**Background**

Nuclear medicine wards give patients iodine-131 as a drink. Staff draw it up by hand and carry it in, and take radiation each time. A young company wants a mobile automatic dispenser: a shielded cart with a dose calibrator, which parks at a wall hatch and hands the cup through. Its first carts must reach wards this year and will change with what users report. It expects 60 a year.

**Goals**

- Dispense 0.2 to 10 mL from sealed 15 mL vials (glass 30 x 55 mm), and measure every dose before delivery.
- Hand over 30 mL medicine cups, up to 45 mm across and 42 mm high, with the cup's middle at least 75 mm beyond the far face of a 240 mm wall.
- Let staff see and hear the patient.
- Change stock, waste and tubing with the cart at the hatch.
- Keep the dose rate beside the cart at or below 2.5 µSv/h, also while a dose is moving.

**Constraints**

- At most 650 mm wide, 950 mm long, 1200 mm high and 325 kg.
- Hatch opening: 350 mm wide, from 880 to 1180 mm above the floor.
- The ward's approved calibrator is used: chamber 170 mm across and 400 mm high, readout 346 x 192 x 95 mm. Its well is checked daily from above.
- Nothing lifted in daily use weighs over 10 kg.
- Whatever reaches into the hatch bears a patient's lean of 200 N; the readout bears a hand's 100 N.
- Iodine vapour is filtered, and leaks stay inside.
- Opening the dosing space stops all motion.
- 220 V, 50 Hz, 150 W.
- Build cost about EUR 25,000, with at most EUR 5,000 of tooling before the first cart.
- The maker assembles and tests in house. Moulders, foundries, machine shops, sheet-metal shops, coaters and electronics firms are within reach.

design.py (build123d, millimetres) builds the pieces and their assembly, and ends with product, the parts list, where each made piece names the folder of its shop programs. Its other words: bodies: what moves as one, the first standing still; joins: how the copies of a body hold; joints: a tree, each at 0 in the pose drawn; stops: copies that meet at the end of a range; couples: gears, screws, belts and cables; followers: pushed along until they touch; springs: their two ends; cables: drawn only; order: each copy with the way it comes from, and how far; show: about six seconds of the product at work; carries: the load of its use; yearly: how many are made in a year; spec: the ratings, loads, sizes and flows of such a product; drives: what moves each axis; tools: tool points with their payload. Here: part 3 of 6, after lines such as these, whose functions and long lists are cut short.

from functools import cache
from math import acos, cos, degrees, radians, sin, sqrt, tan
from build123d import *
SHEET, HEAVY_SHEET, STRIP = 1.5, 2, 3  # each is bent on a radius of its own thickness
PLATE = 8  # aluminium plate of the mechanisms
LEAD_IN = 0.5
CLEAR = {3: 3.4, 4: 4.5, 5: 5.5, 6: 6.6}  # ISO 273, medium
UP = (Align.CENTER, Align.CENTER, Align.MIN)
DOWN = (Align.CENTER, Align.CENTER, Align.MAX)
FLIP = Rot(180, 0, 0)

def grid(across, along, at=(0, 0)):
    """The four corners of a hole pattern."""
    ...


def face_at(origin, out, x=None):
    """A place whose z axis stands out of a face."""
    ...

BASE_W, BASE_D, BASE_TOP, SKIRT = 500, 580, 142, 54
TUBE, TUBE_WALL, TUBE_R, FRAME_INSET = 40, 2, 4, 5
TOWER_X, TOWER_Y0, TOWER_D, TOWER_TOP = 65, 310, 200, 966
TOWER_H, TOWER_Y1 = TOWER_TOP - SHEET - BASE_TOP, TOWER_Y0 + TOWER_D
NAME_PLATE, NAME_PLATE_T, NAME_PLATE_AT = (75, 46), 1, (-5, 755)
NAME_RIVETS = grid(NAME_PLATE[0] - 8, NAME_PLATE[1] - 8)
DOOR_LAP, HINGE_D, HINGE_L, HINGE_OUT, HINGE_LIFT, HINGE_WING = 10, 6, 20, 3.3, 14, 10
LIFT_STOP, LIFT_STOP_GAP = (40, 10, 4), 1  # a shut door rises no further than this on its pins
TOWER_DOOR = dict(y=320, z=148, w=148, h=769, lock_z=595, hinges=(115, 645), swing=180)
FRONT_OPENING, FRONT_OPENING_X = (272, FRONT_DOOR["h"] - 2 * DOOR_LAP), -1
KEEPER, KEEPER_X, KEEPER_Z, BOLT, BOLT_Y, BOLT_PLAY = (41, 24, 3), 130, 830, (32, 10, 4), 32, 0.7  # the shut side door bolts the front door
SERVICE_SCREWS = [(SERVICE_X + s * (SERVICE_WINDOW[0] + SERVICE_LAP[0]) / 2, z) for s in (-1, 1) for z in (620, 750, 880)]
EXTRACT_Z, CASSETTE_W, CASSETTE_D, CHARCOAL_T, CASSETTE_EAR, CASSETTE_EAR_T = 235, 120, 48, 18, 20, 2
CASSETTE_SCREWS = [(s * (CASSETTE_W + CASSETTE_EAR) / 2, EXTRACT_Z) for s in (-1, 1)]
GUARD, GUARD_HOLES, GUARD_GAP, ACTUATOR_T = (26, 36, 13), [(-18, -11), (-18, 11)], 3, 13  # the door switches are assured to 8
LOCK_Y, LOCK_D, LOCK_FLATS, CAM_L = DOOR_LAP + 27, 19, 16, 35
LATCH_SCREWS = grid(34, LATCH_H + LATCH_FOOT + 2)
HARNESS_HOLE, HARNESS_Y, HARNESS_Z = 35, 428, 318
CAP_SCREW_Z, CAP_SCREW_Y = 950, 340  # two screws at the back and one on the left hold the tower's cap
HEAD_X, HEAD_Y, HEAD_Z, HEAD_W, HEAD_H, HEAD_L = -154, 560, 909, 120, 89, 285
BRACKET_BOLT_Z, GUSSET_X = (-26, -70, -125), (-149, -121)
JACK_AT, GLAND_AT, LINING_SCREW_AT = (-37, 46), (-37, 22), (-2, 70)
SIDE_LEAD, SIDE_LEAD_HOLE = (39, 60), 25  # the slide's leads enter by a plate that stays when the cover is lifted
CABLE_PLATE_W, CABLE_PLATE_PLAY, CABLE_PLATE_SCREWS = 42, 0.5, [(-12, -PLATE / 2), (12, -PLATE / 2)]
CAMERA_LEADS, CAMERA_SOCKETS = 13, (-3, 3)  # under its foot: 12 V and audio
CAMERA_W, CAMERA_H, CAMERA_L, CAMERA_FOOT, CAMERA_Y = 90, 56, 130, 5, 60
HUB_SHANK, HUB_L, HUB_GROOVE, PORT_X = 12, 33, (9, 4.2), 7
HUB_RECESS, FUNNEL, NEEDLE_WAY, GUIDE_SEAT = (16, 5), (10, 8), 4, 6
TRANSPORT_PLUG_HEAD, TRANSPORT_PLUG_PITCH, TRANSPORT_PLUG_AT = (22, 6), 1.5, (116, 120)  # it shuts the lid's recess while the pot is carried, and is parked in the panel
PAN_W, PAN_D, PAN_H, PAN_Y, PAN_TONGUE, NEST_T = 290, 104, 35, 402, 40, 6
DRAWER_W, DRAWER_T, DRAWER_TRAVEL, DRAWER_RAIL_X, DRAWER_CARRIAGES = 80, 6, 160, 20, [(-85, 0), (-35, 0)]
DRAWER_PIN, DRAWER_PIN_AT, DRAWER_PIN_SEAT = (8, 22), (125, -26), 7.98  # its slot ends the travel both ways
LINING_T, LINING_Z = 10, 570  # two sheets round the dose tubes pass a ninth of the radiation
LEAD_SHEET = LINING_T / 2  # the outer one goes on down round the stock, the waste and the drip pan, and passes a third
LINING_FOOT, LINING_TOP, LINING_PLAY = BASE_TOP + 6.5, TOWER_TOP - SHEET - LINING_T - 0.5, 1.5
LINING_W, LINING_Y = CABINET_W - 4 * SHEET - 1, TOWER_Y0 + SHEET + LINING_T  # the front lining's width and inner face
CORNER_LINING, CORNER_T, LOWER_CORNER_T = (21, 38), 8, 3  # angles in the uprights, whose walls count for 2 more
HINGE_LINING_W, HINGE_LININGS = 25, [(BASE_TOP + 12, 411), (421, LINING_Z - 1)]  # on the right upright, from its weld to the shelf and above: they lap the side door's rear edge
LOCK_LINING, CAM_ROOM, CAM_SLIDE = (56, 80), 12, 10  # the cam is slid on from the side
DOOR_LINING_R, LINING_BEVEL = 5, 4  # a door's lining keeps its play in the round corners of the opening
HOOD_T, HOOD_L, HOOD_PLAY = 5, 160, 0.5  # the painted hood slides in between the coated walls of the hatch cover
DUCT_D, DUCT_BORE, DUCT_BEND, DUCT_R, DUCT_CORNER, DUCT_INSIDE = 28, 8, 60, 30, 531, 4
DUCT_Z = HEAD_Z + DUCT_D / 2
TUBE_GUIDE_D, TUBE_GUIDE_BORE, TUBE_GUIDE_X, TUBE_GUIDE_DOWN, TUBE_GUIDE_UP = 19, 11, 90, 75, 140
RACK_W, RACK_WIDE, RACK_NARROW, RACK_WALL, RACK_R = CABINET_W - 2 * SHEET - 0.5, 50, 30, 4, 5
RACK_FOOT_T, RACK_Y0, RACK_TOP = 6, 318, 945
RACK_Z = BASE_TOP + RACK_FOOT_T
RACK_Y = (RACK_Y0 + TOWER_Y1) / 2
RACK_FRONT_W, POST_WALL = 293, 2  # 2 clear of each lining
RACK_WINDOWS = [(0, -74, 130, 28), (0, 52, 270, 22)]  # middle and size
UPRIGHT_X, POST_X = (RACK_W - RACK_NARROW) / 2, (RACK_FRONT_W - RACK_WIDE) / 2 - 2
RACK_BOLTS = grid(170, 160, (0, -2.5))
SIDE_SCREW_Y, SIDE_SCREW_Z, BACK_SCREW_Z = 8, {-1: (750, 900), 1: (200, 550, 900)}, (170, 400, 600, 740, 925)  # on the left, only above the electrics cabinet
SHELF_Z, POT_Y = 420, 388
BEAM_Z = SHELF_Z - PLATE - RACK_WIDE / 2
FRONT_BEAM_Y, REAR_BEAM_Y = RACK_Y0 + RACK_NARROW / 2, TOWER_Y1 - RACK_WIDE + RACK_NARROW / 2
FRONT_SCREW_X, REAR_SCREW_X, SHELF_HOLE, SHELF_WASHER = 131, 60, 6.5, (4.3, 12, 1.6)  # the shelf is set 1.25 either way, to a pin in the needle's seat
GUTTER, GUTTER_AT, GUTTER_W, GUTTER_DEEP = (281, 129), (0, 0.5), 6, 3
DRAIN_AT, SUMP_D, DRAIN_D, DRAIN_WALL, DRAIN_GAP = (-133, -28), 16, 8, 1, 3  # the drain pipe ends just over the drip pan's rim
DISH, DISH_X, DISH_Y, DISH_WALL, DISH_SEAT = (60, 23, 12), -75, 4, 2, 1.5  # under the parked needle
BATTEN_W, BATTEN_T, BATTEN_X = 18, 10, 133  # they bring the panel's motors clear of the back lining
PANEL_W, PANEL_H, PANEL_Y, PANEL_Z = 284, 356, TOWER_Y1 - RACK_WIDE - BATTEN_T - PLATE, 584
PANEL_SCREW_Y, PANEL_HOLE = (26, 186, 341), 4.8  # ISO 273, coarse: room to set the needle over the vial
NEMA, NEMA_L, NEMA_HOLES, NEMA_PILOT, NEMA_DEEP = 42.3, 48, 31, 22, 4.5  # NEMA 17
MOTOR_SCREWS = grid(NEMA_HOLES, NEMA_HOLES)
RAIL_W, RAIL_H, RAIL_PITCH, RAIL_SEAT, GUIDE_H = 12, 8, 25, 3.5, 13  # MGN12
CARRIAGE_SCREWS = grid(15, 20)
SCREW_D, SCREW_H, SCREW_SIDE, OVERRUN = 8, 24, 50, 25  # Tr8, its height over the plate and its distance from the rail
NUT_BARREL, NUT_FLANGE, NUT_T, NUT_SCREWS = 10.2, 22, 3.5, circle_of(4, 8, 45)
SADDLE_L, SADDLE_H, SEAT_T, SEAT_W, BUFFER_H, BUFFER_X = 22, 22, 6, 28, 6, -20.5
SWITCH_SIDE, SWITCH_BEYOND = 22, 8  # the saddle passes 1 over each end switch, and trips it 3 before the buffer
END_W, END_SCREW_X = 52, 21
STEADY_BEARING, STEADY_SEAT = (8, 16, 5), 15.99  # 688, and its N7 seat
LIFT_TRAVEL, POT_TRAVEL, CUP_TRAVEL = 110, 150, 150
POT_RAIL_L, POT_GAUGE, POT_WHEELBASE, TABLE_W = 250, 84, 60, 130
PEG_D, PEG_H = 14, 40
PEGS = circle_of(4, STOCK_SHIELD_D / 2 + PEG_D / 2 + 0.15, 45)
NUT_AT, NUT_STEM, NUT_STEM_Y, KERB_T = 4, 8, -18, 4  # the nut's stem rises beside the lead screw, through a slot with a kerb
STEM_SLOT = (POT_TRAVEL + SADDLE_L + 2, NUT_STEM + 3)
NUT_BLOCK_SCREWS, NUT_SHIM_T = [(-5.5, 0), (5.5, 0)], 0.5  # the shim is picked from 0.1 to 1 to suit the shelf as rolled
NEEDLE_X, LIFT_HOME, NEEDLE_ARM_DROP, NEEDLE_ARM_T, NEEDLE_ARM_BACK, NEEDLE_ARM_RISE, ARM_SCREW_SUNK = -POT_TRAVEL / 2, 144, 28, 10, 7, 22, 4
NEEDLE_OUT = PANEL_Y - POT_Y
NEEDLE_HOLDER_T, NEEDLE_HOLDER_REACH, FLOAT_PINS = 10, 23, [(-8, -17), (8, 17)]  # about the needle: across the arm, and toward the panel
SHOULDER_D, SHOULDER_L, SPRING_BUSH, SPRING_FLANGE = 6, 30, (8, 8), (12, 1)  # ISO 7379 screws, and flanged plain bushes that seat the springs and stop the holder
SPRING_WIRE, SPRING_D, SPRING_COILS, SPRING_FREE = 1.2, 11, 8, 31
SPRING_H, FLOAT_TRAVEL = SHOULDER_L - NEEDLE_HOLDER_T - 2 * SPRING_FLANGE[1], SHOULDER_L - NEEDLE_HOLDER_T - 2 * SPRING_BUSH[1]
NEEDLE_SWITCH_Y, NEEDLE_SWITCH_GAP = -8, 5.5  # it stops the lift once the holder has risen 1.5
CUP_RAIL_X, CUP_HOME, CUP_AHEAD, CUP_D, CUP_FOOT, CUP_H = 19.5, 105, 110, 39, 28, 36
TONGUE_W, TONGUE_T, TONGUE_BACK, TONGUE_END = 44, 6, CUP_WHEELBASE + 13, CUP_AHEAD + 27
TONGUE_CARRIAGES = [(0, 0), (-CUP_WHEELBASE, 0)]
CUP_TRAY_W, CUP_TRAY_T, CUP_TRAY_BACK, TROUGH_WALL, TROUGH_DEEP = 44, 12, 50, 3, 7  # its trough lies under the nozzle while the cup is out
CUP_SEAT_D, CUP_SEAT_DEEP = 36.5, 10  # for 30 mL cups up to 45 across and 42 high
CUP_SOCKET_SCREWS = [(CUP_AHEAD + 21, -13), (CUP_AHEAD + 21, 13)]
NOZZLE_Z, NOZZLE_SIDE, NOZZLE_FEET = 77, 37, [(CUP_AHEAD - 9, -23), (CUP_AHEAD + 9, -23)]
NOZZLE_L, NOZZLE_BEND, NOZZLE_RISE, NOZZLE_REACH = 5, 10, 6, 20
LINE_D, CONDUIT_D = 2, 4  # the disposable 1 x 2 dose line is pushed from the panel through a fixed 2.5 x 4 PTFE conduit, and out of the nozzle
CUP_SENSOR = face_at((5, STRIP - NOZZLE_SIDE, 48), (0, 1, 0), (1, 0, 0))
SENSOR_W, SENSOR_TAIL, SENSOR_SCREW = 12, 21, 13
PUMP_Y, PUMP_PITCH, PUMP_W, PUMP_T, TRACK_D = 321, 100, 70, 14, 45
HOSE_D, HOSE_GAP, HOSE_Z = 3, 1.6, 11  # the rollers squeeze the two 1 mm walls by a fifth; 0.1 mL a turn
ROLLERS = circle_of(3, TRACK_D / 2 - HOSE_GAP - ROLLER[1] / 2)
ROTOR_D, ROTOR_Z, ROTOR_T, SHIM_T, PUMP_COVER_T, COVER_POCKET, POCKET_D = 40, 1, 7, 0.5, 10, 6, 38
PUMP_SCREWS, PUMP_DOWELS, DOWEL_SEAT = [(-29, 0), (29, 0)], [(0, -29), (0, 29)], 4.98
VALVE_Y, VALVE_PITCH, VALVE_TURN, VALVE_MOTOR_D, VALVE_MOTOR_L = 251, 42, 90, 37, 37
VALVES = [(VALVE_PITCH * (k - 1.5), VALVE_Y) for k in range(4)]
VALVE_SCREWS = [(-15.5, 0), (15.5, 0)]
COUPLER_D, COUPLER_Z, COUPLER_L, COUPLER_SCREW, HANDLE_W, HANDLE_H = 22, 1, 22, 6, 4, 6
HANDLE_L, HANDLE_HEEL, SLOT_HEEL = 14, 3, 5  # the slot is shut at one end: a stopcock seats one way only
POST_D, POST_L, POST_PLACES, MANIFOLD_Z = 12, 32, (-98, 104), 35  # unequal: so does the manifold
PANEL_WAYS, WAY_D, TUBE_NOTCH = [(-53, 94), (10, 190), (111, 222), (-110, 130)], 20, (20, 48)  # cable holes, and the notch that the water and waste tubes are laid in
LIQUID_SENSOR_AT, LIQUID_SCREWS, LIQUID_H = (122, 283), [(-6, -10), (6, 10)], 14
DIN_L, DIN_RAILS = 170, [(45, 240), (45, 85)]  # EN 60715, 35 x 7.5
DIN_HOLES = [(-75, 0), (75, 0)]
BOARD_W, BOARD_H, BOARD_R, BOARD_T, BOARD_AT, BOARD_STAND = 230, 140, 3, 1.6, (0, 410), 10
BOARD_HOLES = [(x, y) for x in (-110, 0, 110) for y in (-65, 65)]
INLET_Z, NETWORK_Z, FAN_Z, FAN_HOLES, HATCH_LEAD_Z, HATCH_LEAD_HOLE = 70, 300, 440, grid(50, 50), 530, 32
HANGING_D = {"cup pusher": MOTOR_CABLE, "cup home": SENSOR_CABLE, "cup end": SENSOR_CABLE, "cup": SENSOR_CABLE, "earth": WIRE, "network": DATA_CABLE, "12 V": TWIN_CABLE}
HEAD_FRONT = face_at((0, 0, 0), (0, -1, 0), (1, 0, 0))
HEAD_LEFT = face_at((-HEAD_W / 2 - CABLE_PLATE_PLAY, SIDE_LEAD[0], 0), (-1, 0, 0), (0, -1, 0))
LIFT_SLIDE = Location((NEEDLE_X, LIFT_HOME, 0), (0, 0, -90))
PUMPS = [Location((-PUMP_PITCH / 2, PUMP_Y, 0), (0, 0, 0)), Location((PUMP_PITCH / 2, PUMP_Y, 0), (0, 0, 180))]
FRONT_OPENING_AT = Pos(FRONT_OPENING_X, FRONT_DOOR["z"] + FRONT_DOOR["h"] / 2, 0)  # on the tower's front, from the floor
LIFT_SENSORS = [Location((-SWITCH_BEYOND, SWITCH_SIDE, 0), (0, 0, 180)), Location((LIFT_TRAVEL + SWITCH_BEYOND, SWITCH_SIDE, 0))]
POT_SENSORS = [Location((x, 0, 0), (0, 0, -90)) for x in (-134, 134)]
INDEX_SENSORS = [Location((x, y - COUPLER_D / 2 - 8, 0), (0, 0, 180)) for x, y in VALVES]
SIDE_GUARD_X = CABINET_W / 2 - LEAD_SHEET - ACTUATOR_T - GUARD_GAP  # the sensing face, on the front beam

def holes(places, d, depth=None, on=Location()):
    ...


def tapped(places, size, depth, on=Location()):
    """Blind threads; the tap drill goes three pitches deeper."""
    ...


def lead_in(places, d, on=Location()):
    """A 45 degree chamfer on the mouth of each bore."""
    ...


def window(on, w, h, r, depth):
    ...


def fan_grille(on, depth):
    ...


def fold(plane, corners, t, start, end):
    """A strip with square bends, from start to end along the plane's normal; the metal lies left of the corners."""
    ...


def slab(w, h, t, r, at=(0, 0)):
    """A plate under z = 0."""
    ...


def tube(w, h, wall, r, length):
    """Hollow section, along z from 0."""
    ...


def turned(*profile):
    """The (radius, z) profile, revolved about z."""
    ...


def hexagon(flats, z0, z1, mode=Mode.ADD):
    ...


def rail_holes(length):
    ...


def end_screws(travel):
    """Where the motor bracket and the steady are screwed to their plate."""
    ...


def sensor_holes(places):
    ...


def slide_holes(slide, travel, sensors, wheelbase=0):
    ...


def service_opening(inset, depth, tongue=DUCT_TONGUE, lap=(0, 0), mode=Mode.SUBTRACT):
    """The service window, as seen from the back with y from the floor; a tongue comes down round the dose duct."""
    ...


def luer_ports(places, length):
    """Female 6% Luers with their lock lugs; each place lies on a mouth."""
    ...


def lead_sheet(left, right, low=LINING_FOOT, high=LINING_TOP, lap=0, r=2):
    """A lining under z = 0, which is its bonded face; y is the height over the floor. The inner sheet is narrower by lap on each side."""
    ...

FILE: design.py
def make_front_door_lining():
    """Fills the opening; its edge by the hinges is bevelled, round both corners, to swing clear."""
    w, h = (size - 2 * LINING_PLAY for size in FRONT_OPENING)
    with BuildPart() as sheet:
        with BuildSketch(Plane.XZ.offset(-FRONT_OPENING_AT.position.Y)):
            with Locations((FRONT_OPENING_X - w / 2, 0)):
                Polygon((0, 0), (LINING_BEVEL, -LINING_T), (w, -LINING_T), (w, 0), align=None)
        extrude(amount=h / 2, both=True)
        fillet(sheet.edges().group_by(Axis.Z)[1], DOOR_LINING_R)
        window(FRONT_OPENING_AT * Pos(0, h / 2, 0), LIFT_STOP[0] + 6, 2 * LIFT_STOP[1] + 4, 2, LIFT_STOP[2] + 0.5)
        holes(NAME_RIVETS, 6, 2, Pos(NAME_PLATE_AT[0], BASE_TOP + NAME_PLATE_AT[1], 0))
        window(Pos(KEEPER_X, KEEPER_Z, 0), 2 * KEEPER[2] + 2, KEEPER[1] + 2, 1, LINING_T)
    return sheet.part


WALL_LINING = (TOWER_Y0 + SHEET + LEAD_SHEET, TOWER_Y1 - RACK_WIDE - 0.5)  # from the front lining to the upright


def make_side_lining():
    """x runs to the cart's front."""
    with BuildPart() as sheet:
        lead_sheet(-WALL_LINING[1], -WALL_LINING[0])
        holes([(-CAP_SCREW_Y, CAP_SCREW_Z)], 5, 2)
        holes([(-HARNESS_Y, HARNESS_Z)], HARNESS_HOLE + 3)
    return sheet.part


def make_jamb_lining():
    """Round the door's opening; x runs to the cart's back."""
    door = TOWER_DOOR
    with BuildPart() as sheet:
        lead_sheet(*WALL_LINING)
        window(Pos(door["y"] + DOOR_LAP + door["w"] / 2, door["z"] + door["h"] / 2, 0), door["w"], door["h"] - 2 * DOOR_LAP, 6, LINING_T)
        window(Pos(door["y"] + DOOR_LAP, door["lock_z"] + 8, 0), 2 * DOOR_LAP, 2 * CAM_ROOM + 16, 2, LEAD_SHEET)  # the cam swings up out of this pocket
    return sheet.part


def make_door_lining():
    """Fills the opening; x runs to the cart's back."""
    door, edge = TOWER_DOOR, DOOR_LAP + LINING_PLAY
    lock, top = Pos(door["y"] + LOCK_Y, door["lock_z"], 0), door["z"] + door["h"] - DOOR_LAP - 2 * LIFT_STOP_GAP
    with BuildPart() as sheet:
        lead_sheet(door["y"] + edge, door["y"] + door["w"] - edge, door["z"] + edge, top, r=DOOR_LINING_R)
        reach = 8 + CAM_SLIDE + 1
        window(lock * Pos((reach - CAM_L) / 2, (CAM_L + 2 - CAM_ROOM) / 2, 0), reach + CAM_L, CAM_ROOM + CAM_L + 2, 2, LINING_T)  # the cam swings here
        holes(LATCH_SCREWS, 10, 3, lock)
        holes([at for at in LATCH_SCREWS if at[1] > 0], CLEAR[4], on=lock)
        window(Pos(door["y"] + door["w"] / 2, top, 0), LIFT_STOP[0] + 6, 2 * LIFT_STOP[1] + 4, 2, LIFT_STOP[2] + 0.5)
        window(Pos(TOWER_Y0 + BOLT_Y, KEEPER_Z, 0), BOLT[2] + 2, BOLT[1] + 2, 1, LINING_T)
    return sheet.part


def make_lock_lining():
    """Covers the cam's cut-out from inside; it lies about the lock, on the upper latch screws."""
    w, h = LOCK_LINING
    with BuildPart() as sheet:
        slab(w, h, LINING_T, 2, (DOOR_LAP + 2.5 - LOCK_Y + w / 2, LINING_Z + 2 - TOWER_DOOR["lock_z"] + h / 2))
        holes([at for at in LATCH_SCREWS if at[1] > 0], CLEAR[4])
    return sheet.part


def make_back_lining():
    x = UPRIGHT_X - RACK_NARROW / 2 - 0.75
    with BuildPart() as sheet:
        lead_sheet(-x, x)
        holes([(0, DUCT_Z)], DUCT_D + 0.4)
        service_opening(0, LINING_T)
        holes(SERVICE_SCREWS, 9, 4)
        holes(CASSETTE_SCREWS, CLEAR[4] + 1)
        holes(FAN_HOLES, CLEAR[4], on=Pos(0, EXTRACT_Z, 0))
        fan_grille(Pos(0, EXTRACT_Z, 0), LEAD_SHEET)
    return sheet.part


def make_service_lining():
    with BuildPart() as sheet:
        service_opening(1, LINING_T, mode=Mode.ADD)
    return sheet.part


def corner_lining(t, length):
    """An angle along the upright's inner and front walls, which closes the corner; turned over, it suits the other upright."""
    w, d = CORNER_LINING
    with BuildPart() as angle:
        with BuildSketch():
            Polygon((0, 1), (1, 0), (w, 0), (w, t), (t, t), (t, d), (0, d), align=None)
        extrude(amount=length / 2, both=True)
    return angle.part


def hinge_lining(low, high):
    with BuildPart() as strip:
        slab(HINGE_LINING_W, high - low, LEAD_SHEET, 1, (0, (low + high) / 2))
    return strip.part


def make_cap_lining():
    with BuildPart() as sheet:
        slab(LINING_W, TOWER_D - 4 * SHEET, LINING_T, 2)
    return sheet.part

def make_head_lining():
    """A hood in the hatch cover, toward the staff; the cup stands beyond it, inside the wall."""
    x, low, top = HEAD_W / 2 - SHEET - HOOD_PLAY, 4, HEAD_H - SHEET
    with BuildPart() as hood:
        with Locations((0, SHEET, low)):
            Box(2 * x, HOOD_L - SHEET, top - low, align=(Align.CENTER, Align.MIN, Align.MIN))
        chamfer(hood.edges().group_by(Axis.Z)[-1], SHEET)
        inside = SHEET + HOOD_T
        for side, depth, height in ((0, 2 * (x - HOOD_T), top - HOOD_T), (x, 2 * HOOD_T, DUCT_D + 4), (-x, 2 * HOOD_T, 48)):  # clear of the duct and the slide
            with Locations((side, inside, 0)):
                Box(depth, HOOD_L, height, align=(Align.CENTER, Align.MIN, Align.MIN), mode=Mode.SUBTRACT)
        window(HEAD_LEFT * Pos(0, 0, -CABLE_PLATE_PLAY - SHEET - HOOD_PLAY), SIDE_LEAD_HOLE + 6, 2 * SIDE_LEAD[1] + SIDE_LEAD_HOLE + 6, 12, HOOD_T)
        window(Pos(0, CAMERA_Y + CAMERA_LEADS / 2, top), 16, CAMERA_LEADS + 16, 7, HOOD_T)
        for at, d in ((JACK_AT, 18), (GLAND_AT, 24), (LINING_SCREW_AT, CLEAR[4])):
            holes([at], d, inside, HEAD_FRONT)
    return hood.part


def make_dose_duct():
    """Takes the dose tube from the panel into the hatch cover; x = 0 in the tower's middle, y as on the cart."""
    x = HEAD_X + HEAD_W / 2 - DUCT_INSIDE - TOWER_X
    start, beyond = (0, PANEL_Y + PLATE + 1), x - DUCT_D
    with BuildPart() as duct:
        with BuildLine() as way:
            FilletPolyline(start, (0, DUCT_CORNER), (beyond, DUCT_CORNER - beyond / tan(radians(DUCT_BEND))), radius=DUCT_R)
        with BuildSketch(Plane((*start, 0), z_dir=(0, 1, 0))):
            Circle(DUCT_D / 2)
            Circle(DUCT_BORE / 2, mode=Mode.SUBTRACT)
        sweep(path=way.line)
        split(bisect_by=Plane.YZ.offset(x))
    return duct.part


def make_tube_guide():
    """Hangs in the shelf by its collar; the water and waste tubes drop through it."""
    r, bore, collar = TUBE_GUIDE_D / 2, TUBE_GUIDE_BORE / 2, 13
    with BuildPart() as guide:
        turned((bore, -TUBE_GUIDE_DOWN), (r - 1, -TUBE_GUIDE_DOWN), (r, 1 - TUBE_GUIDE_DOWN), (r, 0), (collar, 0), (collar, 4), (r, 4), (r, TUBE_GUIDE_UP),
               (bore + 2, TUBE_GUIDE_UP), (bore, TUBE_GUIDE_UP - 4))
    return guide.part


# ================================================================ rack
def make_rack_foot():
    with BuildPart() as plate:
        slab(RACK_FRONT_W, TOWER_Y1 - RACK_Y0, RACK_FOOT_T, 3)
        slab(RACK_W, RACK_WIDE + 5, RACK_FOOT_T, 3, (0, TOWER_Y1 - RACK_Y - (RACK_WIDE + 5) / 2))
        holes(RACK_BOLTS, CLEAR[6])
        for x, y, w, h in RACK_WINDOWS:
            window(Pos(x, y, 0), w, h, 8, RACK_FOOT_T)
        drawer = Pos(0, PAN_Y - RACK_Y, 0)
        holes(rail_holes(POT_RAIL_L), 3, on=drawer * Pos(DRAWER_RAIL_X, 0, 0))
        holes([DRAWER_PIN_AT], DRAWER_PIN_SEAT, on=drawer)
    return plate.part


def make_upright():
    def wall(way, half):
        return face_at((way[0] * half, way[1] * half, -RACK_Z), (*way, 0), (-way[1], way[0], 0))

    with BuildPart() as upright:
        tube(RACK_NARROW, RACK_WIDE, RACK_WALL, RACK_R, RACK_TOP - RACK_Z)
        holes([(0, z) for z in BACK_SCREW_Z], 4, RACK_WALL, wall((0, 1), RACK_WIDE / 2))
        holes([(0, HEAD_Z - PLATE + z) for z in BRACKET_BOLT_Z], 6, RACK_WALL, wall((0, 1), RACK_WIDE / 2))
        for side in (-1, 1):
            holes([(side * SIDE_SCREW_Y, z) for z in SIDE_SCREW_Z[side]], 4, RACK_WALL, wall((side, 0), RACK_NARROW / 2))
    return upright.part


def make_panel_batten():
    with BuildPart() as batten:
        slab(BATTEN_W, PANEL_H, BATTEN_T, 2, (0, PANEL_H / 2))
        holes([(0, y) for y in PANEL_SCREW_Y], 4)
    return batten.part


def make_post():
    with BuildPart() as post:
        tube(RACK_WIDE, RACK_NARROW, POST_WALL, TUBE_R, BEAM_Z - RACK_WIDE / 2 - RACK_Z)
        holes([(0, 0)], 6.5, POST_WALL, face_at((0, RACK_NARROW / 2, 100), (0, 1, 0)))  # vent for welding
    return post.part


def beam(length, screw):
    tube(RACK_NARROW, RACK_WIDE, RACK_WALL, RACK_R, length)
    for z in (length / 2 - screw, length / 2 + screw):
        holes([(0, 0)], 4, RACK_WALL, face_at((0, RACK_WIDE / 2, z), (0, 1, 0)))


def make_front_beam():
    with BuildPart() as bar:
        beam(RACK_FRONT_W, FRONT_SCREW_X)
        holes(GUARD_HOLES, 4, RACK_WALL, face_at((RACK_NARROW / 2, 0, RACK_FRONT_W / 2 + SIDE_GUARD_X), (1, 0, 0), (0, 0, 1)))
    return bar.part


def make_rear_beam():
    length = RACK_W - 2 * RACK_NARROW
    with BuildPart() as bar:
        beam(length, REAR_SCREW_X)
        holes([(0, 0)], TUBE_GUIDE_D + 0.5, on=face_at((0, 0, length / 2 + TUBE_GUIDE_X), (0, 1, 0)))
    return bar.part


SHELF_SCREWS = [(s * x, y - POT_Y) for x, y in ((FRONT_SCREW_X, FRONT_BEAM_Y), (REAR_SCREW_X, REAR_BEAM_Y)) for s in (-1, 1)]
PANEL_SCREWS = [(s * BATTEN_X, y) for s in (-1, 1) for y in PANEL_SCREW_Y]
POT_RAILS = [Pos(0, s * POT_GAUGE / 2, 0) for s in (-1, 1)]
POT_CARRIAGES = grid(POT_WHEELBASE, POT_GAUGE)
POSTS = [(x, VALVE_Y) for x in POST_PLACES]
STEM_SLOT_AT = Pos(NUT_AT, NUT_STEM_Y, 0)  # on the shelf, and on the table


def gutter_outline():
    with BuildSketch() as gutter:
        with Locations(GUTTER_AT):
            RectangleRounded(GUTTER[0] + GUTTER_W, GUTTER[1] + GUTTER_W, GUTTER_W + 2)
            RectangleRounded(GUTTER[0] - GUTTER_W, GUTTER[1] - GUTTER_W, 2, mode=Mode.SUBTRACT)
    return gutter.sketch


def dish_seat():
    with BuildSketch() as seat:
        with Locations((DISH_X, DISH_Y)):
            RectangleRounded(DISH[0] + 0.6, DISH[1] + 0.6, 5.3)
    return seat.sketch


def make_shelf():
    x, notch = RACK_FRONT_W / 2, UPRIGHT_X - RACK_NARROW / 2 - 2
    front, step, back = RACK_Y0 - POT_Y, TOWER_Y1 - RACK_WIDE - 1 - POT_Y, REAR_BEAM_Y + RACK_NARROW / 2 - POT_Y
    with BuildPart() as shelf:
        with BuildSketch():
            with BuildLine():
                FilletPolyline((-x, front), (x, front), (x, step), (notch, step), (notch, back), (-notch, back), (-notch, step), (-x, step), radius=3, close=True)
            make_face()
        extrude(amount=-PLATE)
        window(STEM_SLOT_AT, *STEM_SLOT, 1, PLATE)
        for rail in POT_RAILS:
            holes(rail_holes(POT_RAIL_L), 3, on=rail)
        holes(end_screws(POT_TRAVEL), CLEAR[4], on=Pos(NEEDLE_X + NUT_AT, 0, 0))
        sensor_holes(POT_SENSORS)
        holes(SHELF_SCREWS, SHELF_HOLE)
        holes([(TUBE_GUIDE_X, REAR_BEAM_Y - POT_Y)], TUBE_GUIDE_D + 3)
        extrude(gutter_outline(), amount=-GUTTER_DEEP, mode=Mode.SUBTRACT)  # a spill runs to the drain, and not over the edges
        holes([DRAIN_AT], SUMP_D, GUTTER_DEEP)
        holes([DRAIN_AT], DRAIN_D + 0.1)
        extrude(dish_seat(), amount=-DISH_SEAT, mode=Mode.SUBTRACT)
    return shelf.part


def make_kerb():
    """Bonded round the shelf's slot: no spill runs down to the lead screw."""
    with BuildPart() as kerb:
        slab(STEM_SLOT[0] + 2 * KERB_T, STEM_SLOT[1] + 2 * KERB_T, KERB_T, 3)
        window(Location(), *STEM_SLOT, 1, KERB_T)
    return kerb.part


def make_drip_dish():
    """It takes a swab, and is lifted out with the table at the door."""
    w, d, h = DISH
    with BuildPart() as dish:
        slab(w, d, h, 5)
        window(Location(), w - 2 * DISH_WALL, d - 2 * DISH_WALL, 5 - DISH_WALL + 0.5, h - DISH_WALL)
    return dish.part


DRAIN_L = SHELF_Z - GUTTER_DEEP - (RACK_Z + GUIDE_H + DRAWER_T + PAN_H + DRAIN_GAP)


def make_drain_pipe():
    with BuildPart() as pipe:
        Cylinder(DRAIN_D / 2, DRAIN_L, align=DOWN)
        holes([(0, 0)], DRAIN_D - 2 * DRAIN_WALL)
    return pipe.part


def make_table():
    with BuildPart() as table:
        slab(TABLE_W, TABLE_W, PLATE, 10)
        with Locations(*POT_CARRIAGES), Locations(*CARRIAGE_SCREWS):
            CounterBoreHole(CLEAR[3] / 2, 3.25, 3)
        with Locations(STEM_SLOT_AT), Locations(*NUT_BLOCK_SCREWS):
            CounterBoreHole(CLEAR[4] / 2, 4, 4)
        holes(PEGS, 5)
    return table.part


def make_peg():
    r, hole = PEG_D / 2, CLEAR[5] / 2
    with BuildPart() as peg:
        turned((hole, 0), (r - LEAD_IN, 0), (r, LEAD_IN), (r, PEG_H - 5), (r - 1, PEG_H), (4.5, PEG_H), (4.5, PEG_H - 7), (hole, PEG_H - 7))
    return peg.part


def make_panel():
    with BuildPart() as panel:
        slab(PANEL_W, PANEL_H, PLATE, 4, (0, PANEL_H / 2))
        holes(PANEL_SCREWS, PANEL_HOLE)
        holes(PANEL_WAYS, WAY_D)
        holes([(0, DUCT_Z - PANEL_Z)], 12)  # M12 x 1.5, for the conduit's gland
        holes([TRANSPORT_PLUG_AT], HUB_RECESS[0])
        window(Pos(TUBE_GUIDE_X, 0, 0), TUBE_NOTCH[0], 2 * TUBE_NOTCH[1], 6, PLATE)
        slide_holes(LIFT_SLIDE, LIFT_TRAVEL, LIFT_SENSORS)
        for pump in PUMPS:
            holes([(0, 0)], NEMA_PILOT + 0.1, on=pump)
            with Locations(pump), Locations(*MOTOR_SCREWS):
                CounterBoreHole(CLEAR[3] / 2, 3.25, 3.5)
            holes(PUMP_SCREWS, 4, on=pump)
            holes(PUMP_DOWELS, DOWEL_SEAT, on=pump)
            lead_in([(0, 0)], NEMA_PILOT + 0.1, pump * Pos(0, 0, -PLATE) * FLIP)
        holes(VALVES, 12.1)
        lead_in([(x, -y) for x, y in VALVES], 12.1, Pos(0, 0, -PLATE) * FLIP)
        for valve in VALVES:
            holes(VALVE_SCREWS, CLEAR[3], on=Pos(*valve, 0))
        holes(POSTS, CLEAR[4])
        sensor_holes(INDEX_SENSORS)
        holes(LIQUID_SCREWS, 3, on=Pos(*LIQUID_SENSOR_AT, 0))
    return panel.part


# ================================================================ slides
def end_block(top):
    """Stands on its plate at y = -SCREW_H, with the lead screw along z."""
    slab(END_W, SCREW_H + top, PLATE, 1, (0, (top - SCREW_H) / 2))
    holes([(BUFFER_X, 0)], 3)
    tapped([(-END_SCREW_X, 0), (END_SCREW_X, 0)], 4, 10, face_at((0, -SCREW_H, -PLATE / 2), (0, -1, 0), (1, 0, 0)))


def make_motor_bracket():
    with BuildPart() as bracket:
        end_block(22)
        holes([(0, 0)], NEMA_PILOT + 0.1)
        lead_in([(0, 0)], NEMA_PILOT + 0.1, Pos(0, 0, -PLATE) * FLIP)
        holes(MOTOR_SCREWS, CLEAR[3])
    return bracket.part


def make_steady():
    with BuildPart() as steady:
        end_block(14)
        holes([(0, 0)], 14)
        holes([(0, 0)], STEADY_SEAT, STEADY_BEARING[2])
        lead_in([(0, 0)], STEADY_SEAT)
    return steady.part


def nut_seat():
    holes([(0, 0)], NUT_BARREL + 0.2)
    lead_in([(0, 0)], NUT_BARREL + 0.2, Pos(0, 0, -SADDLE_L / 2) * FLIP)
    holes(NUT_SCREWS, CLEAR[3])


def make_saddle():
    y, far, lug = SADDLE_H / 2, -SCREW_SIDE - SWITCH_SIDE - SENSOR_W / 2, BUFFER_X - 2.5
    with BuildPart() as saddle:
        with BuildSketch() as outline:
            with BuildLine():
                Polyline((far, -y), (13, -y), (13, y), (lug, y), (lug, SEAT_T - y), (far, SEAT_T - y), close=True)
            make_face()
            fillet(outline.vertices().sort_by_distance((lug, SEAT_T - y))[0], 4.5)
        extrude(amount=SADDLE_L / 2, both=True)
        nut_seat()
        holes(CARRIAGE_SCREWS, CLEAR[3], SEAT_T, face_at((-SCREW_SIDE, SEAT_T - y, 0), (0, 1, 0), (0, 0, 1)))
    return saddle.part


def make_nut_block():
    y, lug, top = SADDLE_H / 2, BUFFER_X - 6.5, NUT_SHIM_T - SCREW_H - PLATE - GUIDE_H
    near, far = -NUT_STEM_Y - NUT_STEM / 2, -NUT_STEM_Y + NUT_STEM / 2
    with BuildPart() as block:
        with BuildSketch() as outline:
            with BuildLine():
                Polyline((near, top), (far, top), (far, y), (lug, y), (lug, -y), (near, -y), close=True)
            make_face()
            fillet(outline.vertices().sort_by_distance((near, -y))[0], 4.5)
        extrude(amount=SADDLE_L / 2, both=True)
        nut_seat()
        tapped(NUT_BLOCK_SCREWS, 4, 10, face_at((-NUT_STEM_Y, top, 0), (0, -1, 0), (0, 0, 1)))
    return block.part


def make_nut_shim():
    with BuildPart() as shim:
        slab(SADDLE_L, NUT_STEM, NUT_SHIM_T, 1)
        holes(NUT_BLOCK_SCREWS, CLEAR[4])
    return shim.part


# The needle arm and its holder: x runs down, y out from the panel, z across.
ARM_FACE, ARM_LEG, ARM_TIP = GUIDE_H + SEAT_T + NEEDLE_ARM_BACK, NEEDLE_ARM_DROP - NEEDLE_ARM_T, NEEDLE_OUT + NEEDLE_HOLDER_REACH
NEEDLE_SEAT = face_at((ARM_LEG, NEEDLE_OUT, 0), (-1, 0, 0), (0, 0, -1))  # on the arm's leg: z up, y toward the panel
NEEDLE_SWITCH = face_at((ARM_LEG - NEEDLE_HOLDER_T - NEEDLE_SWITCH_GAP - SENSOR_W / 2, ARM_FACE, -NEEDLE_SWITCH_Y), (0, 1, 0), (1, 0, 0))


def make_needle_arm():
    seat = GUIDE_H + SEAT_T
    with BuildPart() as arm:
        with BuildSketch() as outline:
            with BuildLine():
                Polyline((-NEEDLE_ARM_RISE, seat), (NEEDLE_ARM_DROP, seat), (NEEDLE_ARM_DROP, ARM_TIP), (ARM_LEG, ARM_TIP), (ARM_LEG, ARM_FACE), (-NEEDLE_ARM_RISE, ARM_FACE), close=True)
            make_face()
            fillet(outline.vertices().sort_by_distance((ARM_LEG, ARM_FACE))[0], 5.5)
        extrude(amount=SEAT_W / 2, both=True)
        with Locations(face_at((0, ARM_FACE, 0), (0, 1, 0), (1, 0, 0))), Locations(*CARRIAGE_SCREWS):
            CounterBoreHole(CLEAR[3] / 2, 3, ARM_SCREW_SUNK, NEEDLE_ARM_BACK)
        holes([(-SENSOR_SCREW, 0)], 3, NEEDLE_ARM_BACK, NEEDLE_SWITCH)
        holes([(0, 0)], HUB_SHANK + 1, NEEDLE_ARM_T, NEEDLE_SEAT)
        holes(FLOAT_PINS, 5, NEEDLE_ARM_T, NEEDLE_SEAT)
    return arm.part


def make_needle_holder():
    """Two springs hold it down on the arm. It rises when the hub lands on the pot's lid, or when the needle meets anything harder than a stopper."""
    top, rear = ARM_LEG - NEEDLE_HOLDER_T, ARM_FACE + 1
    mouth = NEEDLE_SEAT * Pos(0, 0, NEEDLE_HOLDER_T)
    with BuildPart() as holder:
        with BuildSketch() as outline:
            with BuildLine():
                Polyline((top, rear), (ARM_LEG, rear), (ARM_LEG, ARM_TIP), (top, ARM_TIP), close=True)
            make_face()
            chamfer(outline.vertices().sort_by_distance((ARM_LEG, rear))[0], 4.5)
        extrude(amount=SEAT_W / 2, both=True)
        holes([(0, 0)], HUB_SHANK + 0.1, NEEDLE_HOLDER_T, mouth)
        lead_in([(0, 0)], HUB_SHANK + 0.1, mouth)
        holes(FLOAT_PINS, SHOULDER_D + 0.2, NEEDLE_HOLDER_T, mouth)
        holes([(0, 0)], 4, NEEDLE_HOLDER_REACH, face_at((top + NEEDLE_HOLDER_T / 2, ARM_TIP, 0), (0, 1, 0)))
    return holder.part


def make_shoulder_screw():
    r, neck, tip = SHOULDER_D / 2 - 0.02, -2.4, -9.5
    with BuildPart() as shoulder_screw:
        turned((0, tip), (2, tip), (2.5, tip + 0.5), (2.5, neck), (1.93, neck), (1.93, 0), (r, 0), (r, SHOULDER_L), (5, SHOULDER_L), (5, SHOULDER_L + 4.1), (4.6, SHOULDER_L + 4.5), (0, SHOULDER_L + 4.5))
        hexagon(3, SHOULDER_L + 2.1, SHOULDER_L + 4.5, Mode.SUBTRACT)
    return shoulder_screw.part


def make_spring_bush():
    """The flange stands on z = 0, and the body goes down."""
    (d, length), (flange, t) = SPRING_BUSH, SPRING_FLANGE
    with BuildPart() as bush:
        with Locations((0, 0, t - length)):
            Cylinder(d / 2, length, align=UP)
        chamfer(bush.edges().filter_by(GeomType.CIRCLE).sort_by(Axis.Z)[0], LEAD_IN, LEAD_IN * tan(radians(30)), reference=bush.faces().filter_by(GeomType.CYLINDER)[0])
        Cylinder(flange / 2, t, align=UP)
        Cylinder(SHOULDER_D / 2, 3 * length, mode=Mode.SUBTRACT)
        rims = bush.edges().filter_by(GeomType.CIRCLE)
        chamfer(rims.group_by(Axis.Z)[-1].sort_by(SortBy.RADIUS)[0], 0.3 * t)
        fillet(rims.group_by(Axis.Z)[-1].sort_by(SortBy.RADIUS)[-1], 0.2 * t)
    return bush.part


def make_needle_spring():
    """As fitted."""
    return ring(SPRING_D - 2 * SPRING_WIRE, SPRING_D, SPRING_H)


def make_tongue_spacer():
    """Faced to the height of the saddle's seat within 0.05, on the tongue's rear carriage."""
    with BuildPart() as spacer:
        slab(SADDLE_L, SEAT_W, SEAT_T, 2)
        holes(CARRIAGE_SCREWS, CLEAR[3])
    return spacer.part


def make_cup_tongue():
    with BuildPart() as tongue:
        slab(TONGUE_END + TONGUE_BACK, TONGUE_W, TONGUE_T, 3, ((TONGUE_END - TONGUE_BACK) / 2, 0))
        with Locations(*TONGUE_CARRIAGES), Locations(*CARRIAGE_SCREWS):
            CounterBoreHole(CLEAR[3] / 2, 3.25, 3)
        holes(CUP_SOCKET_SCREWS, 3)
    return tongue.part


def make_cup_socket():
    """The cup's seat and a drip trough in one; both have closed floors, and it comes off for washing with the pusher out."""
    near, far = TROUGH_WALL - CUP_TRAY_BACK, CUP_AHEAD - CUP_SEAT_D / 2 - TROUGH_WALL
    with BuildPart() as socket:
        slab(TONGUE_END + CUP_TRAY_BACK, CUP_TRAY_W, CUP_TRAY_T, 4, ((TONGUE_END - CUP_TRAY_BACK) / 2, 0))
        window(Pos((near + far) / 2, 0, 0), far - near, CUP_TRAY_W - 2 * TROUGH_WALL, 6, TROUGH_DEEP)
        holes([(CUP_AHEAD, 0)], CUP_SEAT_D, CUP_SEAT_DEEP)
        lead_in([(CUP_AHEAD, 0)], CUP_SEAT_D)
        holes(CUP_SOCKET_SCREWS, CLEAR[3])
    return socket.part


def make_cup():
    with BuildPart() as cup:
        turned((0, 0), (CUP_FOOT / 2, 0), (CUP_D / 2, CUP_H), (CUP_D / 2 - 0.8, CUP_H), (CUP_FOOT / 2 - 0.7, 0.8), (0, 0.8))
    return cup.part


DRIVER_HOLE = 6.5  # lets the key reach the foot's screws


def make_nozzle_bracket():
    feet = [(x - CUP_AHEAD, y) for x, y in NOZZLE_FEET]
    with BuildPart() as bracket:
        fold(Plane.YZ, [(10, NOZZLE_Z), (-NOZZLE_SIDE, NOZZLE_Z), (-NOZZLE_SIDE, 0), (-16, 0)], STRIP, -17, 17)
        holes(feet, CLEAR[3])
        holes(feet, DRIVER_HOLE, STRIP, Pos(0, 0, NOZZLE_Z))
        holes([(0, 0)], 6, STRIP, Pos(0, 0, NOZZLE_Z))
        holes([(-SENSOR_SCREW, 0)], 3, STRIP, CUP_SENSOR)
    return bracket.part


def make_nozzle():
    """It grips the conduit, and turns the dose line down over the cup; the liquid never touches it."""
    mouth = face_at((-NOZZLE_REACH, 0, NOZZLE_RISE), (-1, 0, 0))
    with BuildPart() as nozzle:
        turned((0, -NOZZLE_L), (2, -NOZZLE_L), (3, -STRIP - 0.5), (3, 0), (0, 0))
        with Locations((4 - NOZZLE_REACH, 0, 0)):
            Box(NOZZLE_REACH, 8, NOZZLE_RISE + 3, align=(Align.MIN, Align.CENTER, Align.MIN))
        with Locations(mouth):
            Cylinder(3, 4, align=DOWN)
        with BuildLine(Plane.XZ) as way:
            FilletPolyline((-NOZZLE_REACH, NOZZLE_RISE), (0, NOZZLE_RISE), (0, -NOZZLE_L), radius=NOZZLE_BEND)
        with BuildSketch(Plane(mouth)):
            Circle(LINE_D / 2 + 0.25)
        sweep(path=way.line, mode=Mode.SUBTRACT)
        holes([(0, 0)], CONDUIT_D, 8, mouth)
    return nozzle.part


def rail_section(length, play):
    w, waist, h = RAIL_W / 2 + play, 5 + play, RAIL_H + play
    half = [(w, -play), (w, 3.6), (waist, 4.6), (waist, 5.4), (w, 6.4), (w, h)]
    with BuildSketch(Plane.YZ.offset(-length / 2)) as section:
        with BuildLine():
            Polyline(*half, *[(-y, z) for y, z in half[::-1]], close=True)
        make_face()
    return section.sketch


def profile_rail(length):
    with BuildPart() as rail:
        extrude(rail_section(length, 0), amount=length, dir=(1, 0, 0))
        with Locations((0, 0, RAIL_H)), Locations(*rail_holes(length)):
            CounterBoreHole(1.75, 3, RAIL_H - RAIL_SEAT)
    return rail.part


def make_carriage():
    with BuildPart() as carriage:
        with Locations((0, 0, 3)):
            Box(21.7, 27, GUIDE_H - 3, align=UP)
            Box(34.7, 26, GUIDE_H - 3.5, align=UP)  # end caps with their seals
        extrude(rail_section(40, 0.04), amount=40, dir=(1, 0, 0), mode=Mode.SUBTRACT)
        holes(CARRIAGE_SCREWS, 3, 3.5, Pos(0, 0, GUIDE_H))
    return carriage.part


def motor_block(top, length):
    with BuildSketch(Plane.XY.offset(top)) as section:
        Rectangle(NEMA, NEMA)
        chamfer(section.vertices(), 4.5)
    extrude(section.sketch, amount=-length)


@cache
def motor_caps(shaft):
    with BuildPart() as caps:
        motor_block(0, 8)
        motor_block(9 - NEMA_L, 9)
        Cylinder(NEMA_PILOT / 2, 2, align=UP)
        holes([(0, 0)], shaft + 0.1, 9, Pos(0, 0, 2))
        holes(MOTOR_SCREWS, 3, NEMA_DEEP)
        with Locations((0, NEMA / 2 + 2.5, 5 - NEMA_L)):  # keyed socket
            Box(16, 5, 7)
    return caps.part


@cache
def make_motor_stator():
    with BuildPart() as stator:
        motor_block(-8, NEMA_L - 17)
    return stator.part


def d_shaft(d, low, high, flat):
    """The flat faces +y."""
    with BuildPart() as shaft:
        turned((0, low), (d / 2, low), (d / 2, high - 0.3), (d / 2 - 0.3, high), (0, high))
        with Locations((0, d - 0.5, high)):
            Box(d, d, flat, align=DOWN, mode=Mode.SUBTRACT)
    return shaft.part


def lead_screw(travel):
    length, r, journal = travel + 2 * OVERRUN, SCREW_D / 2, SCREW_D / 2 - 0.02
    with BuildPart() as screw:
        turned((0, -6.8), (r, -6.8), (r, length - PLATE), (journal, length - PLATE), (journal, length - 0.5), (r - 0.5, length), (0, length))
    return screw.part


@cache
def make_lead_nut():
    with BuildPart() as nut:
        Cylinder(NUT_FLANGE / 2, NUT_T, align=DOWN)
        Cylinder(NUT_BARREL / 2, 11.5, align=UP)
        holes([(0, 0)], SCREW_D)
        holes(NUT_SCREWS, 3)
    return nut.part


def make_buffer():
    with BuildPart() as buffer:
        turned((0, -6), (1.5, -6), (1.5, 0), (4, 0), (4, BUFFER_H - 1), (3, BUFFER_H), (0, BUFFER_H))
    return buffer.part


@cache
def make_sensor():
    with BuildPart() as sensor:
        Box(SENSOR_W, SENSOR_W, SENSOR_W, align=UP)
        with Locations((-SENSOR_TAIL / 2, 0, 0)):
            Box(SENSOR_TAIL, SENSOR_W, SENSOR_W / 2, align=UP)
        holes([(-SENSOR_SCREW, 0)], 3.2)
    return sensor.part


# ================================================================ pumps and valves
SLOT_R = (TRACK_D - HOSE_D) / 2
HOSE_R = SLOT_R + 0.2  # the hose is drawn round, pressed into both track and rollers


def make_pump_housing():
    with BuildPart() as housing:
        slab(PUMP_W, PUMP_W, PUMP_T, 6)
        with BuildSketch() as room:
            Circle(TRACK_D / 2)
            with Locations((-12, 0)):
                Rectangle(24, TRACK_D)
            fillet(room.vertices().group_by(Axis.X)[0], 4.5)
        extrude(amount=-PUMP_T, mode=Mode.SUBTRACT)
        with Locations((-PUMP_W / 2, SLOT_R, 0), (-PUMP_W / 2, -SLOT_R, 0)):  # the hose lies in these slots
            Box(PUMP_W / 2, HOSE_D, PUMP_T - HOSE_Z + HOSE_D / 2, align=DOWN, mode=Mode.SUBTRACT)
        holes(PUMP_SCREWS, CLEAR[4])
        holes(PUMP_DOWELS, 5.03)
    return housing.part


def make_pump_cover():
    with BuildPart() as cover:
        slab(PUMP_W + 8, PUMP_W, PUMP_COVER_T, 6)  # it reaches over the hose's stops and keeps them down
        holes([(0, 0)], POCKET_D, COVER_POCKET, Pos(0, 0, -PUMP_COVER_T) * FLIP)  # room for the rollers' screws; its rim keeps the hose on them
        holes(PUMP_SCREWS, CLEAR[4])
    return cover.part


def make_pump_rotor():
    r, bore, c = ROTOR_D / 2, 5.02 / 2, LEAD_IN
    with BuildPart() as rotor:
        turned((bore + c, 0), (r - c, 0), (r, c), (r, ROTOR_T - c), (r - c, ROTOR_T), (bore, ROTOR_T), (bore, c))
        holes(ROLLERS, 4)
        holes([(0, 0)], 3, r, face_at((-r, 0, ROTOR_T / 2), (-1, 0, 0)))
    return rotor.part


def make_pump_hose():
    end = -PUMP_W / 2 - 8
    with BuildPart() as hose:
        with BuildLine() as way:
            Line((end, -HOSE_R), (0, -HOSE_R))
            CenterArc((0, 0), HOSE_R, -90, 180)
            Line((0, HOSE_R), (end, HOSE_R))
        with BuildSketch(Plane((end, -HOSE_R, 0), z_dir=(1, 0, 0))):
            Circle(HOSE_D / 2)
            Circle(0.5, mode=Mode.SUBTRACT)
        sweep(path=way.line)
        with BuildSketch(Plane.YZ.offset(-PUMP_W / 2)):  # the two stops
            with Locations((-HOSE_R, 0), (HOSE_R, 0)):
                Circle(3)
                Circle(1, mode=Mode.SUBTRACT)
        extrude(amount=-3)
    return hose.part


def make_valve_motor():
    with BuildPart() as motor:
        turned((3.05, 6), (6, 6), (6, 0), (VALVE_MOTOR_D / 2, 0), (VALVE_MOTOR_D / 2, -22), (17.5, -22), (17.5, -VALVE_MOTOR_L), (0, -VALVE_MOTOR_L), (0, -7), (3.05, -7))
        holes(VALVE_SCREWS, 3, 5)
        with Locations((0, -18, 8 - VALVE_MOTOR_L)):  # keyed socket
            Box(14, 6, 8)
    return motor.part

def make_coupler():
    r, bore, c = COUPLER_D / 2, 3, LEAD_IN
    with BuildPart() as coupler:
        turned((bore + c, 0), (r - c, 0), (r, c), (r, COUPLER_L - c), (r - c, COUPLER_L), (0, COUPLER_L), (0, 13), (bore, 13), (bore, c))
        window(Pos(r - SLOT_HEEL, 0, COUPLER_L), COUPLER_D, HANDLE_W + 0.2, 1.25, HANDLE_H)
        holes([(0, 0)], 3, r, face_at((0, r, COUPLER_SCREW), (0, 1, 0)))
        holes([(0, 0)], 4.1, 2.5, face_at((0, -r, COUPLER_SCREW), (0, -1, 0)))  # the index magnet is bonded in
    return coupler.part


def make_stopcock():
    low = COUPLER_Z + COUPLER_L - HANDLE_H + 1 - MANIFOLD_Z
    with BuildPart() as plug:
        turned((0, low + HANDLE_H), (5, low + HANDLE_H), (5, -7.2), (3.5, -7.2), (3.5, 7.2), (0, 7.2))
        with Locations((HANDLE_L / 2 - HANDLE_HEEL, 0, low)):
            Box(HANDLE_L, HANDLE_W, HANDLE_H, align=UP)
        holes([(0, 0)], 2, on=Location(Plane.YZ))
        holes([(0, 0)], 2, 4, face_at((0, -4, 0), (0, -1, 0)))  # a quarter turn joins the side port to one end
    return plug.part


MANIFOLD_END, PORT_L = 82, 16


def make_manifold():
    valves = [(x, 0) for x, _ in VALVES]
    ports = [face_at((x, PORT_L, 0), (0, 1, 0)) for x, _ in valves] + [face_at((s * MANIFOLD_END, -PORT_L, 0), (0, -1, 0)) for s in (-1, 1)]
    with BuildPart() as manifold:
        Box(2 * MANIFOLD_END + 8, 8, 8)
        slab(POST_PLACES[1] - POST_PLACES[0] + 14, 13, MANIFOLD_Z - POST_L, 5, (sum(POST_PLACES) / 2, 0))
        with Locations(*valves):
            Cylinder(5.5, 14)
        luer_ports(ports, PORT_L)
        holes(valves, 7.06)
        holes(ports, 2, PORT_L)
        with Locations(Location(Plane.YZ)):
            Cylinder(1.3, 2 * MANIFOLD_END + 4, mode=Mode.SUBTRACT)
        holes([(x, 0) for x, _ in POSTS], CLEAR[4])
    return manifold.part


def make_valve_post():
    r, c = POST_D / 2, LEAD_IN
    with BuildPart() as post:
        turned((0, 0), (r - c, 0), (r, c), (r, POST_L - c), (r - c, POST_L), (0, POST_L))
        for end in (Pos(0, 0, POST_L), FLIP):
            tapped([(0, 0)], 4, 10, end)
    return post.part


def make_liquid_sensor():
    with BuildPart() as sensor:
        Box(20, 30, LIQUID_H, align=UP)
        with Locations((0, 0, LIQUID_H)):
            Box(LINE_D + 0.2, 30, 6.1, align=DOWN, mode=Mode.SUBTRACT)
        holes(LIQUID_SCREWS, 3.2)
    return sensor.part


# ================================================================ electrics
def make_board():
    with BuildPart() as board:
        with BuildSketch():
            RectangleRounded(BOARD_W, BOARD_H, BOARD_R)
        extrude(amount=BOARD_T)
        holes(BOARD_HOLES, 3.2)
    return board.part


def make_din_rail():
    with BuildPart() as rail:
        with BuildSketch(Plane.YZ):
            with BuildLine():
                half = [(13.5, 0), (13.5, 6.5), (17.5, 6.5), (17.5, 7.5), (12.5, 7.5), (12.5, 1)]
                Polyline(*half, *[(-y, z) for y, z in half[::-1]], close=True)
            make_face()
        extrude(amount=DIN_L / 2, both=True)
        holes(DIN_HOLES, CLEAR[4])
    return rail.part


DIN_UNITS = {  # rail and place on it, width, height, depth
    "Stop relay": ((0, -45), 22.5, 90, 80), "Converter": ((0, -18), 17.5, 90, 55), "Serial server": ((0, 12), 28, 90, 60), "Terminals": ((0, 48), 31, 50, 40),
    "Power supply": ((1, 15), 105, 90, 55)}


def din_unit(name):
    _, w, h, depth = DIN_UNITS[name]
    with BuildPart() as unit:
        with Locations((0, 0, 4)):
            Box(w, h, depth - 12, align=UP)
            Box(w, h - 28, depth, align=UP)
        Box(w, 32, 7.5, align=UP, mode=Mode.SUBTRACT)
        with Locations((0, 0, 6.5)):  # its clip grips the rail's lips
            Box(w, 35, 1, align=UP, mode=Mode.SUBTRACT)
        with Locations((0, 0, depth - 8)), GridLocations(5.5, h - 14, int(w // 5.5), 2):
            Hole(1.8, 3)  # terminal screws
    return unit.part


def make_inlet():
    with BuildPart() as inlet:
        Box(27, 47, 24, align=DOWN)
        with BuildSketch():
            RectangleRounded(31, 51.5, 2)
            SlotOverall(50, 14)
        extrude(amount=3)
        window(Pos(0, -13.5, 3), 24, 16, 2, 16)
        with Locations((0, 14, 3)):
            Box(19, 12, 3, align=UP)  # rocker
        with Locations((0, -13.5, -24)), GridLocations(7, 1, 3, 1):
            Box(0.8, 4.8, 8, align=DOWN)  # line, earth and neutral tabs
        holes([(-20, 0), (20, 0)], CLEAR[3])
    return inlet.part


def make_fan():
    with BuildPart() as fan:
        slab(60, 60, 25, 4)
        holes([(0, 0)], 57)
        holes(FAN_HOLES, 4.3)
        Box(60, 4, 3, align=DOWN)  # struts
        Box(4, 60, 3, align=DOWN)
        Cylinder(15, 22, align=DOWN)
        with PolarLocations(20.5, 7), Locations(Location((0, 0, -13), (40, 0, 0))):
            Box(13, 16, 1)
    return fan.part


def panel_part(barrel, depth, head, head_h):
    """A round unit that stands in a panel hole, its head on z = 0."""
    with BuildPart() as part:
        turned((0, -depth), (barrel / 2, -depth), (barrel / 2, 0), (head / 2, 0), (head / 2, head_h - 0.8), (head / 2 - 0.8, head_h), (0, head_h))
    return part.part


def panel_nut(thread, flats, h):
    with BuildPart() as nut:
        hexagon(flats, -h, 0)
        holes([(0, 0)], thread)
    return nut.part


def make_power_button():
    with BuildPart() as button:
        add(panel_part(19, 30, 22, 2))
        holes([(0, 0)], 16, 1, Pos(0, 0, 2))
        Cylinder(6.5, 2.3, align=UP)
    return button.part


def make_power_lamp():
    return ring(13, 16, 0.9)


def make_stop_head():
    with BuildPart() as head:
        turned((0, 0), (9, 0), (9, 9), (20, 9), (20, 21), (16, 26), (0, 28))
    return head.part


def make_network_socket():
    with BuildPart() as socket:
        add(panel_part(22, 32, 28, 3))
        for face in (Pos(0, 0, 3), Pos(0, 0, -32) * FLIP):
            window(face, 12, 9, 0.5, 12)  # RJ45
    return socket.part


def make_jack():
    with BuildPart() as jack:
        add(panel_part(8, 8, 10, 2))
        Cylinder(3.25, 13, align=DOWN)
        holes([(0, 0)], 5.6, 9, Pos(0, 0, 2))
    return jack.part


def make_gland():
    with BuildPart() as gland:
        turned((0, -8), (6, -8), (6, 5.5), (8.3, 5.5), (8.3, 17), (6, 22), (0, 22))
        hexagon(15, 0, 3.5)
        holes([(0, 0)], 6.5)
    return gland.part


def grommet(hole, bore, wall, ways=None):
    """ways: a tight hole for each cable, in place of the bore."""
    r, lip = hole / 2, hole / 2 + 2
    with BuildPart() as ring:
        turned((bore / 2, 2), (lip - 1, 2), (lip, 1), (lip, 0), (r, 0), (r, -wall), (r + 1.2, -wall), (r + 1.2, -wall - 0.6), (r - 0.2, -wall - 2), (bore / 2, -wall - 2))
        for name, at in (ways or {}).items():
            holes([at], HANGING_D[name])
    return ring.part


# ================================================================ standard parts
@cache
def ring(inside, outside, h):
    with BuildPart() as part:
        Cylinder(outside / 2, h, align=UP)
        holes([(0, 0)], inside)
    return part.part


@cache
def pin(d, length):
    with BuildPart() as part:
        Cylinder(d / 2, length, align=UP)
        chamfer(part.edges().filter_by(GeomType.CIRCLE), d / 10)
    return part.part
